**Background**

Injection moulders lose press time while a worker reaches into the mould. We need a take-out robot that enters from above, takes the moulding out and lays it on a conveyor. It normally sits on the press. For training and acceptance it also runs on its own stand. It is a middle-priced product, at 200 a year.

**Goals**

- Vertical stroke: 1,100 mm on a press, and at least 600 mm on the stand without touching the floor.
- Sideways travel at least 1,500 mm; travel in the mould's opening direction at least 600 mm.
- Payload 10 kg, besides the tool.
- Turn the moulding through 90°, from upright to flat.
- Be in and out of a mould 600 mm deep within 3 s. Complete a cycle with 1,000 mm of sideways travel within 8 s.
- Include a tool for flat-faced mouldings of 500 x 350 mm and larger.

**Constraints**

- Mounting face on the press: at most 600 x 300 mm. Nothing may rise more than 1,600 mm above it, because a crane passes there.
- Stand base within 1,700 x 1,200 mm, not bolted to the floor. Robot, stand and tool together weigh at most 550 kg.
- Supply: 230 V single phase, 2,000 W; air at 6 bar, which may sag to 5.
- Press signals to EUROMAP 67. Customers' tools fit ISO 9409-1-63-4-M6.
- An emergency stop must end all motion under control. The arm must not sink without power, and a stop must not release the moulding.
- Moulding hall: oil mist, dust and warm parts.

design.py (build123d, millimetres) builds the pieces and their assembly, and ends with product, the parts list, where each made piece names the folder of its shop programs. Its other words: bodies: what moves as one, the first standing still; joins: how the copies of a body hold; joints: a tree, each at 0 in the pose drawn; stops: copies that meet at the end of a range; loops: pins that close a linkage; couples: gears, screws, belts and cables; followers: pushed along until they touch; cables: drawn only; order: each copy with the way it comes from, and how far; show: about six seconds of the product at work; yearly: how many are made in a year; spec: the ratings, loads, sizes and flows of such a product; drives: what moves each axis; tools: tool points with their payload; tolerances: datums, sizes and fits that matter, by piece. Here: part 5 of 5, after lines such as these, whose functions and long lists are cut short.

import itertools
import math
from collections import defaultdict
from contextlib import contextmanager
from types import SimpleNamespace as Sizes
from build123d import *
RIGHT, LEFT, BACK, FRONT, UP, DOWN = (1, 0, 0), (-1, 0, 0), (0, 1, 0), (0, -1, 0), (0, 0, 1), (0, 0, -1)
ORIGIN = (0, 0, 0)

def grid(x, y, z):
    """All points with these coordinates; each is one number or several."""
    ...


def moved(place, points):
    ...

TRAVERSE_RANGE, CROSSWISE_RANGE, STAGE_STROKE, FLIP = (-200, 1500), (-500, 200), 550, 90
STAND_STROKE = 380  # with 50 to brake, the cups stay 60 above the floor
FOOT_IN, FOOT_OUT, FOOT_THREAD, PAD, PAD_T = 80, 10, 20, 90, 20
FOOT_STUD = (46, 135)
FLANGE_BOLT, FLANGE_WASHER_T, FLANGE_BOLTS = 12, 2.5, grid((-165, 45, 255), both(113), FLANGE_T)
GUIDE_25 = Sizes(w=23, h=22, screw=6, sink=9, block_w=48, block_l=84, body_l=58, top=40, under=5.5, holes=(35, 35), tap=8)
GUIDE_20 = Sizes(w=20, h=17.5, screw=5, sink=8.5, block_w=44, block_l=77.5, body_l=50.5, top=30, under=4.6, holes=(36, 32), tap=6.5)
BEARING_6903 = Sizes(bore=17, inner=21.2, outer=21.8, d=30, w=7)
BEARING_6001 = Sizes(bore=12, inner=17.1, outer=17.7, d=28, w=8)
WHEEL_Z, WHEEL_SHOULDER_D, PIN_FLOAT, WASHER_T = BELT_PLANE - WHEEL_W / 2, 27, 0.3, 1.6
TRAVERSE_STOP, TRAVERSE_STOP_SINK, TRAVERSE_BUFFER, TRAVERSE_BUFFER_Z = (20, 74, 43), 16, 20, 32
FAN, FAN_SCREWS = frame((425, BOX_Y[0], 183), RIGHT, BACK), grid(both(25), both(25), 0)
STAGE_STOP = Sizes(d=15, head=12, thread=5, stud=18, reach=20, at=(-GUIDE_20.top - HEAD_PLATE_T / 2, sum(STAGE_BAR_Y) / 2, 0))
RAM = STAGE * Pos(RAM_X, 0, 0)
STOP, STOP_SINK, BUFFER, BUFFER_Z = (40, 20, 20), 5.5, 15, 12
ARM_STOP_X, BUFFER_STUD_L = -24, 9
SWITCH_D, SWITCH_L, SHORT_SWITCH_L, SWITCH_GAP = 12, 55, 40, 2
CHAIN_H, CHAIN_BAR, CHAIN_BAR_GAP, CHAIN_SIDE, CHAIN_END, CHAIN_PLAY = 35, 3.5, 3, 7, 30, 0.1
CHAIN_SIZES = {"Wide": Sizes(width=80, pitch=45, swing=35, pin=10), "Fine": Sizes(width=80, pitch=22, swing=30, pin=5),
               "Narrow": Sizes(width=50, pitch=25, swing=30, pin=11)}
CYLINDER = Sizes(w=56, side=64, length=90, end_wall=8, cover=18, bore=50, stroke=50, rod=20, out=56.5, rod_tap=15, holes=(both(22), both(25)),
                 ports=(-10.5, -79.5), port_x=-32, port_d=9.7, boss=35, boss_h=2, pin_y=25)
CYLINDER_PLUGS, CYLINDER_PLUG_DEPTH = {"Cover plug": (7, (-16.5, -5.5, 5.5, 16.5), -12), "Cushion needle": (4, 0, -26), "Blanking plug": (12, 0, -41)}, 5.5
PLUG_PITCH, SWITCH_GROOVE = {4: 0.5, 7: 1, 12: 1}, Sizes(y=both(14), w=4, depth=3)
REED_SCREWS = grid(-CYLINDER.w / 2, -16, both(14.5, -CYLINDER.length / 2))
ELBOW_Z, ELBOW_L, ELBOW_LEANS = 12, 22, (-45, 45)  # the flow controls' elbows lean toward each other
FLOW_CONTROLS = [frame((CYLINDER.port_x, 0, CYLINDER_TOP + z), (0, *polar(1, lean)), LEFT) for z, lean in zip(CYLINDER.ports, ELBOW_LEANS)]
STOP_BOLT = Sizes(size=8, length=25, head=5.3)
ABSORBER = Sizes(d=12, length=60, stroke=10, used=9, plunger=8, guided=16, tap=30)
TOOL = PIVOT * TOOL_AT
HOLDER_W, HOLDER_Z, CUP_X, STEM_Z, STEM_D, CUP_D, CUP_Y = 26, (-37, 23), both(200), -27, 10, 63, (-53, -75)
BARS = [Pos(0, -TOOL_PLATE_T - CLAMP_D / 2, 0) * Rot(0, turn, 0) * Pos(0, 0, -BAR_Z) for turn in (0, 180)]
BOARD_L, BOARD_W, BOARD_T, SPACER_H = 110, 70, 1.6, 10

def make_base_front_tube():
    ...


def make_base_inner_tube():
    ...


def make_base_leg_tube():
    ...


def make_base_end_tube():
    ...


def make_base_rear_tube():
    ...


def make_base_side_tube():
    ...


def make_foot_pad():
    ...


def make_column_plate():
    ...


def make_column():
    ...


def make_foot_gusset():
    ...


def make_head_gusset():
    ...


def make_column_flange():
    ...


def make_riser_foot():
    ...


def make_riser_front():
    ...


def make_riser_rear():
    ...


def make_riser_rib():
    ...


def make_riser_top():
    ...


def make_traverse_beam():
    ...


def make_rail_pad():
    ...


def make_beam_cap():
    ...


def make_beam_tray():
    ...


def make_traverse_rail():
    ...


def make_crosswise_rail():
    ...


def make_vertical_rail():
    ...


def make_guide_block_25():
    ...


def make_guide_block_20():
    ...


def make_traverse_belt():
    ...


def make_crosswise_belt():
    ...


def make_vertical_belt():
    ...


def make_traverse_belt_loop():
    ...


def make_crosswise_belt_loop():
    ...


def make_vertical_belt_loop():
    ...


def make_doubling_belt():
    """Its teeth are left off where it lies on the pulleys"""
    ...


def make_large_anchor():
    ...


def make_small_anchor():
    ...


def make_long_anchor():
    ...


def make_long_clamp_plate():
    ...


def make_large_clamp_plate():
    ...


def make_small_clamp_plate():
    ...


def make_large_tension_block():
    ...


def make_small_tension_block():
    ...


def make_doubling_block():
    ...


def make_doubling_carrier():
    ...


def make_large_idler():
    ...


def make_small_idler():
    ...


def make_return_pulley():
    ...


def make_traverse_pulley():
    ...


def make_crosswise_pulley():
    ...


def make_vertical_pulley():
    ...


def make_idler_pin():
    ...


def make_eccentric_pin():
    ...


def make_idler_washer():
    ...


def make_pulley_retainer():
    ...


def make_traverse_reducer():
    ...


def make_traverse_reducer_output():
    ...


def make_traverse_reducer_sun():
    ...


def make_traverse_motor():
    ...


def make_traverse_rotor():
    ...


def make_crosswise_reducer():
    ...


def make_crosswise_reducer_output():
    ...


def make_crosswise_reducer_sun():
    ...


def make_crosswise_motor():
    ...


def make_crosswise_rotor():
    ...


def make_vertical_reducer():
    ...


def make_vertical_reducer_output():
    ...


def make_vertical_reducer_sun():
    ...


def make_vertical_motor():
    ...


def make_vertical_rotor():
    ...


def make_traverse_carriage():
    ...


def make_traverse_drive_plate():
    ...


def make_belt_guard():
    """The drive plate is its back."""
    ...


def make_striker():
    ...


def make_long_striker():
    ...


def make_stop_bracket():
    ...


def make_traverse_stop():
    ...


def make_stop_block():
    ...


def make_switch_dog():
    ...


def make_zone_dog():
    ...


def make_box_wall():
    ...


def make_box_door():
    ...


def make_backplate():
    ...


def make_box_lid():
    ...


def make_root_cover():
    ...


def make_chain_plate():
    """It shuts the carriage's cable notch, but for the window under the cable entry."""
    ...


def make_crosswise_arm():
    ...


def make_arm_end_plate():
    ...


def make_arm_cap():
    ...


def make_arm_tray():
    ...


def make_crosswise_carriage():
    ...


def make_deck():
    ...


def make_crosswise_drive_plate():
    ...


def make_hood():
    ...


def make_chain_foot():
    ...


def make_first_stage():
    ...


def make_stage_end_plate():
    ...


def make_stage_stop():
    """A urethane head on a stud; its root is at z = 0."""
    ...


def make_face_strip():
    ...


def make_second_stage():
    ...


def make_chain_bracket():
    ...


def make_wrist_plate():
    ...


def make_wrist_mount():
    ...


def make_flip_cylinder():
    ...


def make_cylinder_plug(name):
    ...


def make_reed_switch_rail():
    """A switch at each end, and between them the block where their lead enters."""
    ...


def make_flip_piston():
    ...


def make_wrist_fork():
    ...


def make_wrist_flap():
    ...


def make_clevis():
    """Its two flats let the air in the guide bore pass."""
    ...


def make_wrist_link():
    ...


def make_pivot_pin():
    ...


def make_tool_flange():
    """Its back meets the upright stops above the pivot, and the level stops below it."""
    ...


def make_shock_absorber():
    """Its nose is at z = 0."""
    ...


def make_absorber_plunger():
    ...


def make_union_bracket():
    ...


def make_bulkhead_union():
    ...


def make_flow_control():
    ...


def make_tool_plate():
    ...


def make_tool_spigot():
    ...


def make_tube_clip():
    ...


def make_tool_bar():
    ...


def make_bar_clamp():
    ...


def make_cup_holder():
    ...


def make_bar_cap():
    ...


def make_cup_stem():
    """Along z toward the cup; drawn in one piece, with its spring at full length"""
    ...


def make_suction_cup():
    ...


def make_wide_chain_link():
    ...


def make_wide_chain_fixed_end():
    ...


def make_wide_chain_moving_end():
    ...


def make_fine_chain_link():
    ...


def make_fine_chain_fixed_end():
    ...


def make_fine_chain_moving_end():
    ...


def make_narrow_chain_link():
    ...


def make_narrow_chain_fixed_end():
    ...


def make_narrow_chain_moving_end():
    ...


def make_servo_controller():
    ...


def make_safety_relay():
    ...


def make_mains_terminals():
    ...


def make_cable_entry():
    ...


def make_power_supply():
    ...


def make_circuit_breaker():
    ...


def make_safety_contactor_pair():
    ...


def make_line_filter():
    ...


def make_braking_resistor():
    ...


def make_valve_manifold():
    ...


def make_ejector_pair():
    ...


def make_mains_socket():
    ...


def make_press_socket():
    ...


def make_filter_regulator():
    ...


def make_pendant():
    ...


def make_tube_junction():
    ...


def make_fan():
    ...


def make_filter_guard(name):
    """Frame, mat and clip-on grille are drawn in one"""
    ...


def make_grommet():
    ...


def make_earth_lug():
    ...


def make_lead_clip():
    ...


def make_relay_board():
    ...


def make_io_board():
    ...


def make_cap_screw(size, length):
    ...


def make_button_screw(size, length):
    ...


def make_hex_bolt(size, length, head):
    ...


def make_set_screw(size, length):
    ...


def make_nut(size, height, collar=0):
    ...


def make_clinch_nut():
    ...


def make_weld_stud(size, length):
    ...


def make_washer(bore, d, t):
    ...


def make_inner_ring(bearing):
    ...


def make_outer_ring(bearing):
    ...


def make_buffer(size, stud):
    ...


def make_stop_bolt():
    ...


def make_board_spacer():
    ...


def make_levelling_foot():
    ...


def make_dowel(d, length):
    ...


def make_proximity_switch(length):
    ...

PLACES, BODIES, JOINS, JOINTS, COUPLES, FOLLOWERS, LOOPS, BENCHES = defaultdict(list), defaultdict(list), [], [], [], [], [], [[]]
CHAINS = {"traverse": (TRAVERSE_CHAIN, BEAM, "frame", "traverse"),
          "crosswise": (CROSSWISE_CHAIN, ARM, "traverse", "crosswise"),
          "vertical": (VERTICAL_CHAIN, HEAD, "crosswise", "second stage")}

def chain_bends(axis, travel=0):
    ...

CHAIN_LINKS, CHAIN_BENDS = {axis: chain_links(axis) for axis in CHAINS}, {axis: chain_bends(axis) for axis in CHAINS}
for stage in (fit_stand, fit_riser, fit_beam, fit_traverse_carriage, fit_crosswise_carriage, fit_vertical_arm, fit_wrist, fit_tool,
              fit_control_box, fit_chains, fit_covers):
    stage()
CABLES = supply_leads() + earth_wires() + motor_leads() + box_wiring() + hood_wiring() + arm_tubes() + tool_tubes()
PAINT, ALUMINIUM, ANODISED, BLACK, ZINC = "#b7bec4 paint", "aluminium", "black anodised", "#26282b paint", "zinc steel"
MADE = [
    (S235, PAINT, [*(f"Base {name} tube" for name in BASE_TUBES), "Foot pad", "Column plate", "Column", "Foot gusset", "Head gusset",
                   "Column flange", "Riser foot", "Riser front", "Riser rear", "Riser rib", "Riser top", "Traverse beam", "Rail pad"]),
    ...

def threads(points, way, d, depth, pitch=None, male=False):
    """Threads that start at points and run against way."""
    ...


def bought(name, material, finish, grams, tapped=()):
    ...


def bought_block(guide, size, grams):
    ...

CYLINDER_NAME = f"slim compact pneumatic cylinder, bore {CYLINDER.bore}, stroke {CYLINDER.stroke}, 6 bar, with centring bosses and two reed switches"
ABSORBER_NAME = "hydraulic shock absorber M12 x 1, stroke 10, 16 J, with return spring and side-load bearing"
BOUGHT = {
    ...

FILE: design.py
    "Guide block 25": bought_block(GUIDE_25, 25, 510),
    "Guide block 20": bought_block(GUIDE_20, 20, 300),
    "Doubling belt": bought("toothed belt HTD 1690-5M, 25 mm wide, steel cord", "TPU", "black rubber", 175),
    "Return pulley": bought("toothed idler pulley 26-5M-25, bored 30 for bearings", "aluminium", ALUMINIUM, 50),
    "Idler washer": bought("heavy washer DIN 7349, 8.4 x 21 x 4", "steel", ZINC, 9),
    **{f"{name} chain {part}": bought(f"energy chain 28 x {size.width - 2 * CHAIN_SIDE}, pitch {size.pitch}, ends with strain relief",
                                      "PA6-GF30", "black plastic", round(length * (size.width + 55) / 150))
       for name, size in CHAIN_SIZES.items() for part, length in zip(("link", "fixed end", "moving end"), (size.pitch, CHAIN_END, CHAIN_END))},
    "Large buffer": bought("urethane buffer 20 x 20 on an M6 stud", "rubber", "black rubber", 14, threads([ORIGIN], UP, 6, BUFFER_STUD_L, male=True)),
    "Small buffer": bought("urethane buffer 15 x 15 on an M4 stud", "rubber", "black rubber", 6, threads([ORIGIN], UP, 4, BUFFER_STUD_L, male=True)),
    "Stage stop": bought("urethane buffer 15 x 12 on an M5 x 18 stud", "rubber", "black rubber", 7,
                         threads([ORIGIN], UP, STAGE_STOP.thread, STAGE_STOP.stud, male=True)),
    "Stop bolt": bought("stop bolt M8 x 25 with hardened head", "steel", ZINC, 15, threads([ORIGIN], UP, STOP_BOLT.size, STOP_BOLT.length, male=True)),
    "Shock absorber": bought(ABSORBER_NAME, "steel", "blackened steel", 34, threads([ORIGIN], UP, ABSORBER.d, ABSORBER.length, 1, True)),
    "Absorber plunger": bought(ABSORBER_NAME, "steel", "chrome", 10),
    "Levelling foot": bought("levelling foot M20, base 100", "steel", ZINC, 900,
                             threads([(0, 0, FOOT_STUD[1])], UP, FOOT_THREAD, FOOT_STUD[1] - FOOT_STUD[0], male=True)),
    "Proximity switch": bought("inductive proximity switch M12, NPN, 24 V, 4 mm", "brass", "chrome", 30, threads([ORIGIN], DOWN, SWITCH_D, SWITCH_L, 1, True)),
    "Short proximity switch": bought("inductive proximity switch M12, short barrel, NPN, 24 V, 4 mm", "brass", "chrome", 24,
                                     threads([ORIGIN], DOWN, SWITCH_D, SHORT_SWITCH_L, 1, True)),
    **{name: bought(CYLINDER_NAME, "steel", "blackened steel", round(d * d / 35, 1), threads([ORIGIN], UP, d, CYLINDER_PLUG_DEPTH - 1, PLUG_PITCH[d], True))
       for name, (d, _, _) in CYLINDER_PLUGS.items()},
    "Reed switch rail": bought(CYLINDER_NAME, "PA6", "black plastic", 15),
    "Flip cylinder": bought(CYLINDER_NAME, "aluminium", ALUMINIUM, 470, [
        *threads(grid(CYLINDER.port_x, 0, CYLINDER.ports), LEFT, CYLINDER.port_d, 5, 0.907), *threads(REED_SCREWS, LEFT, 3, 5.5),
        *(thread for d, x, z in CYLINDER_PLUGS.values() for thread in threads(grid(x, -CYLINDER.side / 2, z), FRONT, d, CYLINDER_PLUG_DEPTH, PLUG_PITCH[d]))]),
    "Flip piston": bought(CYLINDER_NAME, "steel", "chrome", 260, threads([(0, 0, -CYLINDER.length - CYLINDER.out)], DOWN, 10, CYLINDER.rod_tap)),
    "Flow control": bought("one-way flow control G1/8 for 6 mm tube", "brass", "black plastic", 22, threads([ORIGIN], UP, CYLINDER.port_d, 4.5, 0.907, True)),
    "Bulkhead union": bought("self-sealing push-in bulkhead union for 6 mm tube", "brass", "chrome", 18, threads([ORIGIN], UP, 12, 18, 1, True)),
    "Cup stem": bought("sprung level compensator M10 x 1 with push-in fitting", "brass", "chrome", 45, threads([(0, 0, 26)], UP, STEM_D, 52, 1, True)),
    "Suction cup": bought("suction cup 63 mm, silicone", "silicone", "#a8502a rubber", 16),
    "Bar cap": bought("push-on end cap for 20 mm tube", "rubber", "black rubber", 8),
    "Tube junction": bought("push-in manifold, five ports for 6 mm tube", "brass", "#1d2a55 plastic", 70),
    "Tube clip": bought("twin clip for 6 mm tubes", "aluminium", "chrome", 9),
    "Valve manifold": bought("manifold of one 5/3 solenoid valve with pilot checks and four 3/2 valves, 24 V 1 W, with push-in fittings",
                             "aluminium", ALUMINIUM, 680),
    "Ejector pair": bought("two vacuum ejectors with filters and vacuum switches", "aluminium", "light grey plastic", 260),
    "Filter regulator": bought("filter regulator G1/4 with lockable exhausting shut-off, soft start, gauge and pressure switch",
                               "aluminium", "light grey plastic", 750),
    "Servo controller": bought("robot controller with three servo drives, 230 V, 2 x 750 W + 400 W, safe torque off, dynamic brakes",
                               "aluminium", "dark grey paint", 4800),
    "Safety relay": bought("configurable safety relay 24 V, three two-channel inputs, three instant and two delayed contacts", "PA6", "yellow plastic", 330),
    "Mains terminals": bought("terminal strip 2.5 mm2 with live, neutral and six bridged earth terminals", "PA6", "grey plastic", 110),
    "Cable entry": bought("split cable entry frame with seven gripping seals, IP54", "PA6", "black plastic", 70),
    "Lead clip": bought("P-clip 10 mm", "PA6", "black plastic", 1),
    "Power supply": bought("power supply 230 V to 24 V 4.5 A", "aluminium", ALUMINIUM, 380),
    "Circuit breaker": bought("enclosed main switch with padlock handle, two-pole circuit breaker C16, 230 V", "PC", "light grey plastic", 620),
    "Safety contactor pair": bought("two safety contactors in series, 18 A, coils 24 V", "PA6", "dark grey plastic", 520),
    "Line filter": bought("line filter 250 V 16 A", "steel", "steel", 260),
    "Braking resistor": bought("braking resistor 50 ohm 100 W", "aluminium", ALUMINIUM, 190),
    "Fan": bought("fan 60 x 25, 24 V 2 W, with M4 inserts", "PBT-GF30", "black plastic", 60, threads(FAN_SCREWS, DOWN, 4, 25)),
    "Fan filter": bought("filter guard for a 60 mm fan, with mat and clip-on grille", "ABS", "black plastic", 15),
    "Outlet filter": bought("self-adhesive filter guard 150 x 100, with mat and clip-on grille", "ABS", "black plastic", 55),
    "Earth lug": bought("earth ring lug M4 for 2.5 mm2, with serrated lock washer", "copper", ZINC, 2),
    "Grommet": bought("rubber grommet for a 56 mm hole", "rubber", "black rubber", 8),
    "Mains socket": bought("heavy-duty connector size 6B, 16 A, keyed", "aluminium", "grey paint", 380),
    "Press socket": bought("EUROMAP 67 connector, 50 pins", "aluminium", "grey paint", 650),
    "Pendant": bought("teach pendant 24 V with two-channel emergency stop button, in its holder", "ABS", "dark grey plastic", 1300),
    "Board spacer": bought("hexagon spacer M3 x 10, male-female", "brass", "brass", 2,
                           threads([ORIGIN], UP, 3, 6, male=True) + threads([(0, 0, SPACER_H)], UP, 3, 7)),
}


# The work cycle, within the stand's limits: seconds, and where the axes go
CYCLE = [
    (0.75, {"vertical": 320}),  # down into the open mould
    (0.4, {"crosswise": -140}),  # the cups take the moulding
    (0.4, {"crosswise": 40}),  # and draw it off
    (0.75, {"vertical": 0}),
    (1.35, {"traverse": 1000, "crosswise": -330}),  # out past the safety door
    (0.65, {"flip": FLIP}),
    (0.75, {"vertical": STAND_STROKE}),  # down to the conveyor
    (0.75, {"vertical": 0}),
    (1.35, {"traverse": 0, "crosswise": 0, "flip": 0}),
]
CHAIN_TRAVEL, STEPS_A_SECOND = {"traverse": 1, "crosswise": -1, "vertical": -2}, 12


def work_cycle():
    """Each move in short steps on a sine ramp, with the cable chains rolling along."""
    pose = {"traverse": 0, "crosswise": 0, "vertical": 0, "flip": 0}
    for seconds, goal in CYCLE:
        steps = round(seconds * STEPS_A_SECOND)
        for n in range(1, steps + 1):
            done = (1 - math.cos(math.pi * n / steps)) / 2
            move = {axis: round(pose[axis] + done * (end - pose[axis]), 2) for axis, end in goal.items()}
            links = {body: round(bend - CHAIN_BENDS[axis][body], 4) for axis in move if axis in CHAINS
                     for body, bend in chain_bends(axis, CHAIN_TRAVEL[axis] * move[axis]).items()}
            yield {"move": move | links, "seconds": round(1 / STEPS_A_SECOND, 4), "steady": True}
        pose |= goal


def copies(name, piece):
    return [place * piece for place in PLACES[name]]


if __name__ == "__main__":
    assembly = Compound(children=[
        *copies("Base front tube", make_base_front_tube()),  # Base front tube
        *copies("Base inner tube", make_base_inner_tube()),  # Base inner tube
        *copies("Base leg tube", make_base_leg_tube()),  # Base leg tube
        *copies("Base end tube", make_base_end_tube()),  # Base end tube
        *copies("Base rear tube", make_base_rear_tube()),  # Base rear tube
        *copies("Base side tube", make_base_side_tube()),  # Base side tube
        *copies("Foot pad", make_foot_pad()),  # Foot pad
        *copies("Column plate", make_column_plate()),  # Column plate
        *copies("Column", make_column()),  # Column
        *copies("Foot gusset", make_foot_gusset()),  # Foot gusset
        *copies("Head gusset", make_head_gusset()),  # Head gusset
        *copies("Column flange", make_column_flange()),  # Column flange
        *copies("Levelling foot", make_levelling_foot()),  # Levelling foot
        *copies("Riser foot", make_riser_foot()),  # Riser foot
        *copies("Riser rib", make_riser_rib()),  # Riser rib
        *copies("Riser front", make_riser_front()),  # Riser front
        *copies("Riser rear", make_riser_rear()),  # Riser rear
        *copies("Riser top", make_riser_top()),  # Riser top
        *copies("Mains socket", make_mains_socket()),  # Mains socket
        *copies("Press socket", make_press_socket()),  # Press socket
        *copies("Filter regulator", make_filter_regulator()),  # Filter regulator
        *copies("Earth lug", make_earth_lug()),  # Earth lug
        *copies("Pendant", make_pendant()),  # Pendant
        *copies("Traverse beam", make_traverse_beam()),  # Traverse beam
        *copies("Rail pad", make_rail_pad()),  # Rail pad
        *copies("Traverse rail", make_traverse_rail()),  # Traverse rail
        *copies("Guide block 25", make_guide_block_25()),  # Guide block 25
        *copies("Large tension block", make_large_tension_block()),  # Large tension block
        *copies("Large anchor", make_large_anchor()),  # Large anchor
        *copies("Traverse belt", make_traverse_belt()),  # Traverse belt
        *copies("Large clamp plate", make_large_clamp_plate()),  # Large clamp plate
        *copies("Stop bracket", make_stop_bracket()),  # Stop bracket
        *copies("Traverse stop", make_traverse_stop()),  # Traverse stop
        *copies("Switch dog", make_switch_dog()),  # Switch dog
        *copies("Zone dog", make_zone_dog()),  # Zone dog
        *copies("Beam tray", make_beam_tray()),  # Beam tray
        *copies("Wide chain fixed end", make_wide_chain_fixed_end()),  # Wide chain fixed end
        *copies("Fine chain fixed end", make_fine_chain_fixed_end()),  # Fine chain fixed end
        *copies("Traverse carriage", make_traverse_carriage()),  # Traverse carriage
        *copies("Crosswise arm", make_crosswise_arm()),  # Crosswise arm
        *copies("Striker", make_striker()),  # Striker
        *copies("Long striker", make_long_striker()),  # Long striker
        *copies("Traverse drive plate", make_traverse_drive_plate()),  # Traverse drive plate
        *copies("Traverse reducer", make_traverse_reducer()),  # Traverse reducer
        *copies("Traverse reducer output", make_traverse_reducer_output()),  # Traverse reducer output
        *copies("Traverse reducer sun", make_traverse_reducer_sun()),  # Traverse reducer sun
        *copies("Traverse motor", make_traverse_motor()),  # Traverse motor
        *copies("Traverse rotor", make_traverse_rotor()),  # Traverse rotor
        *copies("Traverse pulley", make_traverse_pulley()),  # Traverse pulley
        *copies("Pulley retainer", make_pulley_retainer()),  # Pulley retainer
        *copies("Large idler", make_large_idler()),  # Large idler
        *copies("Idler pin", make_idler_pin()),  # Idler pin
        *copies("Idler washer", make_idler_washer()),  # Idler washer
        *copies("Traverse belt loop", make_traverse_belt_loop()),  # Traverse belt loop
        *copies("Belt guard", make_belt_guard()),  # Belt guard
        *copies("Proximity switch", make_proximity_switch(SWITCH_L)),  # Proximity switch
        *copies("Short proximity switch", make_proximity_switch(SHORT_SWITCH_L)),  # Short proximity switch
        *copies("Chain plate", make_chain_plate()),  # Chain plate
        *copies("Cable entry", make_cable_entry()),  # Cable entry
        *copies("Wide chain moving end", make_wide_chain_moving_end()),  # Wide chain moving end
        *copies("Fine chain moving end", make_fine_chain_moving_end()),  # Fine chain moving end
        *copies("Braking resistor", make_braking_resistor()),  # Braking resistor
        *copies("Crosswise rail", make_crosswise_rail()),  # Crosswise rail
        *copies("Small tension block", make_small_tension_block()),  # Small tension block
        *copies("Small anchor", make_small_anchor()),  # Small anchor
        *copies("Crosswise belt", make_crosswise_belt()),  # Crosswise belt
        *copies("Small clamp plate", make_small_clamp_plate()),  # Small clamp plate
        *copies("Stop block", make_stop_block()),  # Stop block
        *copies("Arm tray", make_arm_tray()),  # Arm tray
        *copies("Arm end plate", make_arm_end_plate()),  # Arm end plate
        *copies("Guide block 20", make_guide_block_20()),  # Guide block 20
        *copies("Crosswise carriage", make_crosswise_carriage()),  # Crosswise carriage
        *copies("Vertical reducer", make_vertical_reducer()),  # Vertical reducer
        *copies("Vertical reducer output", make_vertical_reducer_output()),  # Vertical reducer output
        *copies("Vertical reducer sun", make_vertical_reducer_sun()),  # Vertical reducer sun
        *copies("Vertical motor", make_vertical_motor()),  # Vertical motor
        *copies("Vertical rotor", make_vertical_rotor()),  # Vertical rotor
        *copies("Vertical pulley", make_vertical_pulley()),  # Vertical pulley

        *copies("Small idler", make_small_idler()),  # Small idler
        *copies("Vertical belt loop", make_vertical_belt_loop()),  # Vertical belt loop
        *copies("Crosswise drive plate", make_crosswise_drive_plate()),  # Crosswise drive plate
        *copies("Crosswise reducer", make_crosswise_reducer()),  # Crosswise reducer
        *copies("Crosswise reducer output", make_crosswise_reducer_output()),  # Crosswise reducer output
        *copies("Crosswise reducer sun", make_crosswise_reducer_sun()),  # Crosswise reducer sun
        *copies("Crosswise motor", make_crosswise_motor()),  # Crosswise motor
        *copies("Crosswise rotor", make_crosswise_rotor()),  # Crosswise rotor
        *copies("Crosswise pulley", make_crosswise_pulley()),  # Crosswise pulley
        *copies("Crosswise belt loop", make_crosswise_belt_loop()),  # Crosswise belt loop
        *copies("Deck", make_deck()),  # Deck
        *copies("Valve manifold", make_valve_manifold()),  # Valve manifold
        *copies("Ejector pair", make_ejector_pair()),  # Ejector pair
        *copies("Board spacer", make_board_spacer()),  # Board spacer
        *copies("IO board", make_io_board()),  # IO board
        *copies("Lead clip", make_lead_clip()),  # Lead clip
        *copies("Chain foot", make_chain_foot()),  # Chain foot
        *copies("Narrow chain fixed end", make_narrow_chain_fixed_end()),  # Narrow chain fixed end
        *copies("First stage", make_first_stage()),  # First stage
        *copies("Vertical rail", make_vertical_rail()),  # Vertical rail
        *copies("Return pulley", make_return_pulley()),  # Return pulley
        *copies("Eccentric pin", make_eccentric_pin()),  # Eccentric pin
        *copies("Doubling belt", make_doubling_belt()),  # Doubling belt
        *copies("Stage end plate", make_stage_end_plate()),  # Stage end plate
        *copies("Stage stop", make_stage_stop()),  # Stage stop
        *copies("Long anchor", make_long_anchor()),  # Long anchor
        *copies("Long clamp plate", make_long_clamp_plate()),  # Long clamp plate
        *copies("Vertical belt", make_vertical_belt()),  # Vertical belt
        *copies("Second stage", make_second_stage()),  # Second stage
        *copies("Doubling block", make_doubling_block()),  # Doubling block
        *copies("Doubling carrier", make_doubling_carrier()),  # Doubling carrier
        *copies("Chain bracket", make_chain_bracket()),  # Chain bracket
        *copies("Narrow chain moving end", make_narrow_chain_moving_end()),  # Narrow chain moving end
        *copies("Wrist plate", make_wrist_plate()),  # Wrist plate
        *copies("Flip cylinder", make_flip_cylinder()),  # Flip cylinder
        *copies("Flip piston", make_flip_piston()),  # Flip piston
        *copies("Reed switch rail", make_reed_switch_rail()),  # Reed switch rail
        *copies("Cover plug", make_cylinder_plug("Cover plug")),  # Cover plug
        *copies("Cushion needle", make_cylinder_plug("Cushion needle")),  # Cushion needle
        *copies("Blanking plug", make_cylinder_plug("Blanking plug")),  # Blanking plug
        *copies("Clevis", make_clevis()),  # Clevis
        *copies("Wrist link", make_wrist_link()),  # Wrist link
        *copies("Wrist fork", make_wrist_fork()),  # Wrist fork
        *copies("Stop bolt", make_stop_bolt()),  # Stop bolt
        *copies("Shock absorber", make_shock_absorber()),  # Shock absorber
        *copies("Absorber plunger", make_absorber_plunger()),  # Absorber plunger
        *copies("Wrist mount", make_wrist_mount()),  # Wrist mount
        *copies("Wrist flap", make_wrist_flap()),  # Wrist flap
        *copies("Pivot pin", make_pivot_pin()),  # Pivot pin
        *copies("Tool flange", make_tool_flange()),  # Tool flange
        *copies("Flow control", make_flow_control()),  # Flow control
        *copies("Union bracket", make_union_bracket()),  # Union bracket
        *copies("Bulkhead union", make_bulkhead_union()),  # Bulkhead union
        *copies("Tool plate", make_tool_plate()),  # Tool plate
        *copies("Tool spigot", make_tool_spigot()),  # Tool spigot
        *copies("Bar clamp", make_bar_clamp()),  # Bar clamp
        *copies("Tube junction", make_tube_junction()),  # Tube junction
        *copies("Tube clip", make_tube_clip()),  # Tube clip
        *copies("Tool bar", make_tool_bar()),  # Tool bar
        *copies("Cup holder", make_cup_holder()),  # Cup holder
        *copies("Bar cap", make_bar_cap()),  # Bar cap
        *copies("Cup stem", make_cup_stem()),  # Cup stem
        *copies("Suction cup", make_suction_cup()),  # Suction cup
        *copies("Backplate", make_backplate()),  # Backplate
        *copies("Grommet", make_grommet()),  # Grommet
        *copies("Relay board", make_relay_board()),  # Relay board
        *copies("Line filter", make_line_filter()),  # Line filter
        *copies("Mains terminals", make_mains_terminals()),  # Mains terminals
        *copies("Safety contactor pair", make_safety_contactor_pair()),  # Safety contactor pair
        *copies("Circuit breaker", make_circuit_breaker()),  # Circuit breaker
        *copies("Power supply", make_power_supply()),  # Power supply
        *copies("Servo controller", make_servo_controller()),  # Servo controller
        *copies("Safety relay", make_safety_relay()),  # Safety relay
        *copies("Wide chain link", make_wide_chain_link()),  # Wide chain link
        *copies("Fine chain link", make_fine_chain_link()),  # Fine chain link
        *copies("Narrow chain link", make_narrow_chain_link()),  # Narrow chain link
        *copies("Box wall", make_box_wall()),  # Box wall
        *copies("Box door", make_box_door()),  # Box door
        *copies("Fan", make_fan()),  # Fan
        *copies("Fan filter", make_filter_guard("Fan filter")),  # Fan filter
        *copies("Outlet filter", make_filter_guard("Outlet filter")),  # Outlet filter
        *copies("Box lid", make_box_lid()),  # Box lid
        *copies("Root cover", make_root_cover()),  # Root cover
        *copies("Hood", make_hood()),  # Hood
        *copies("Face strip", make_face_strip()),  # Face strip
        *copies("Arm cap", make_arm_cap()),  # Arm cap
        *copies("Beam cap", make_beam_cap()),  # Beam cap
        *copies("Bearing 6001 inner ring", make_inner_ring(BEARING_6001)),  # Bearing 6001 inner ring
        *copies("Bearing 6001 outer ring", make_outer_ring(BEARING_6001)),  # Bearing 6001 outer ring
        *copies("Bearing 6903 inner ring", make_inner_ring(BEARING_6903)),  # Bearing 6903 inner ring
        *copies("Bearing 6903 outer ring", make_outer_ring(BEARING_6903)),  # Bearing 6903 outer ring
        *copies("Button screw M4x6", make_button_screw(4, 6)),  # Button screw M4x6
        *copies("Button screw M4x8", make_button_screw(4, 8)),  # Button screw M4x8
        *copies("Button screw M4x10", make_button_screw(4, 10)),  # Button screw M4x10
        *copies("Button screw M4x16", make_button_screw(4, 16)),  # Button screw M4x16
        *copies("Button screw M4x20", make_button_screw(4, 20)),  # Button screw M4x20
        *copies("Button screw M5x10", make_button_screw(5, 10)),  # Button screw M5x10
        *copies("Button screw M5x12", make_button_screw(5, 12)),  # Button screw M5x12
        *copies("Cap screw M3x6", make_cap_screw(3, 6)),  # Cap screw M3x6
        *copies("Cap screw M4x16", make_cap_screw(4, 16)),  # Cap screw M4x16
        *copies("Cap screw M4x20", make_cap_screw(4, 20)),  # Cap screw M4x20
        *copies("Cap screw M4x35", make_cap_screw(4, 35)),  # Cap screw M4x35
        *copies("Cap screw M4x50", make_cap_screw(4, 50)),  # Cap screw M4x50
        *copies("Cap screw M5x14", make_cap_screw(5, 14)),  # Cap screw M5x14
        *copies("Cap screw M5x16", make_cap_screw(5, 16)),  # Cap screw M5x16
        *copies("Cap screw M5x20", make_cap_screw(5, 20)),  # Cap screw M5x20
        *copies("Cap screw M5x25", make_cap_screw(5, 25)),  # Cap screw M5x25
        *copies("Cap screw M5x35", make_cap_screw(5, 35)),  # Cap screw M5x35
        *copies("Cap screw M5x50", make_cap_screw(5, 50)),  # Cap screw M5x50
        *copies("Cap screw M6x20", make_cap_screw(6, 20)),  # Cap screw M6x20
        *copies("Cap screw M6x25", make_cap_screw(6, 25)),  # Cap screw M6x25
        *copies("Cap screw M6x45", make_cap_screw(6, 45)),  # Cap screw M6x45
        *copies("Cap screw M6x120", make_cap_screw(6, 120)),  # Cap screw M6x120
        *copies("Cap screw M8x20", make_cap_screw(8, 20)),  # Cap screw M8x20
        *copies("Cap screw M8x25", make_cap_screw(8, 25)),  # Cap screw M8x25
        *copies("Cap screw M8x35", make_cap_screw(8, 35)),  # Cap screw M8x35
        *copies("Clinch nut M4", make_clinch_nut()),  # Clinch nut M4
        *copies("Dowel 4x10", make_dowel(4, 10)),  # Dowel 4x10
        *copies("Dowel 6x12", make_dowel(6, 12)),  # Dowel 6x12
        *copies("Dowel 8x20", make_dowel(8, 20)),  # Dowel 8x20
        *copies("Dowel 8x24", make_dowel(8, 24)),  # Dowel 8x24
        *copies("Hex bolt M5x50", make_hex_bolt(5, 50, 3.5)),  # Hex bolt M5x50
        *copies("Hex bolt M8x55", make_hex_bolt(8, 55, 5.3)),  # Hex bolt M8x55
        *copies("Hex bolt M12x30", make_hex_bolt(12, 30, 7.5)),  # Hex bolt M12x30
        *copies("Large buffer", make_buffer(TRAVERSE_BUFFER, 6)),  # Large buffer
        *copies("Lock nut M5", make_nut(5, 4.7, 1.5)),  # Lock nut M5
        *copies("Lock nut M8", make_nut(8, 6.8, 2.4)),  # Lock nut M8
        *copies("Nut M4", make_nut(4, 3.2)),  # Nut M4
        *copies("Nut M5", make_nut(5, 4.7)),  # Nut M5
        *copies("Nut M20", make_nut(20, 18)),  # Nut M20
        *copies("Set screw M5x20", make_set_screw(5, 20)),  # Set screw M5x20
        *copies("Set screw M10x20", make_set_screw(10, 20)),  # Set screw M10x20
        *copies("Small buffer", make_buffer(BUFFER, 4)),  # Small buffer
        *copies("Thin nut M8", make_nut(8, 4)),  # Thin nut M8
        *copies("Thin nut M10x1", make_nut(10, 5)),  # Thin nut M10x1
        *copies("Thin nut M12x1", make_nut(12, 6)),  # Thin nut M12x1
        *copies("Washer M8", make_washer(8.4, 16, WASHER_T)),  # Washer M8
        *copies("Washer M12", make_washer(13, 24, FLANGE_WASHER_T)),  # Washer M12
        *copies("Weld stud M4x10", make_weld_stud(4, 10)),  # Weld stud M4x10
    ])

ROBOT_KG, STAND_AND_TOOL_KG = 305, 160
PAYLOAD_KG = 10
TOOL_POINT = moved(TOOL, [(0, BARS[0].position.Y + CUP_Y[1], 0)])[0]  # amid the lips of the cups
AIR_WAYS = [moved(RAM * place, [(ELBOW_L - 2, 0, ELBOW_Z), (0, 0, CYLINDER.port_x + CYLINDER.bore / 2 - 2)]) for place in FLOW_CONTROLS]

product = {
    "name": "Three-axis servo take-out robot for injection moulding, 1100 stroke",
    "yearly": 200,
    "pieces": {name: {"folder": name.lower().replace(" ", "_"), "material": material, "finish": finish}
               for material, finish, names in MADE for name in names} | BOUGHT,
    "bodies": BODIES,
    "joins": JOINS,
    "joints": sorted(JOINTS, key=lambda entry: list(BODIES).index(entry["moves"])),
    "couples": sorted(COUPLES, key=lambda couple: "unit" in couple),
    "followers": FOLLOWERS,
    "loops": LOOPS,
    "stops": [{"joint": "flip", "at": 0, "between": ["Tool flange-1", "Stop bolt-1"]},
              {"joint": "flip", "at": FLIP, "between": ["Tool flange-1", "Stop bolt-2"]}],
    "drives": [
        # Motor torque x ratio x 0.95 over the pulley's pitch radius, rated at full speed (4,200 rpm); the drives limit the peaks to spare the belts
        {"joint": "traverse", "by": ["Traverse motor-1", "Traverse rotor-1"], "rated": 370, "peak": 1100, "speed": 1900},
        {"joint": "crosswise", "by": ["Crosswise motor-1", "Crosswise rotor-1"], "rated": 250, "peak": 750, "speed": 1500},
        # At the first stage; the tool goes twice as far and twice as fast
        {"joint": "vertical", "by": ["Vertical motor-1", "Vertical rotor-1"], "rated": 665, "peak": 1600, "speed": 1050, "brake": True},
        # 1,178 N at 6 bar. The lever is 17.5 mm with the tool level, where the load asks least, and 27 mm with it upright
        {"joint": "flip", "by": ["Flip cylinder-1", "Flip piston-1"], "rated": 20, "peak": 32, "speed": 225},
    ],
    "tools": [{"on": "Tool plate-1", "at": TOOL_POINT, "payload_kg": PAYLOAD_KG}],
    "cables": CABLES,
    "tolerances": {"together": [["Riser top", "Traverse beam"]]},
    "order": BENCHES[0],
    "show": list(work_cycle()),
    "spec": {"grams": 1000 * (ROBOT_KG + STAND_AND_TOOL_KG), "volts": 230, "watts": 2000,
             "flows": [{"of": "air", "bar": 6, "in": inlet, "out": chamber, "bore": 2.5} for inlet, chamber in AIR_WAYS]},
}
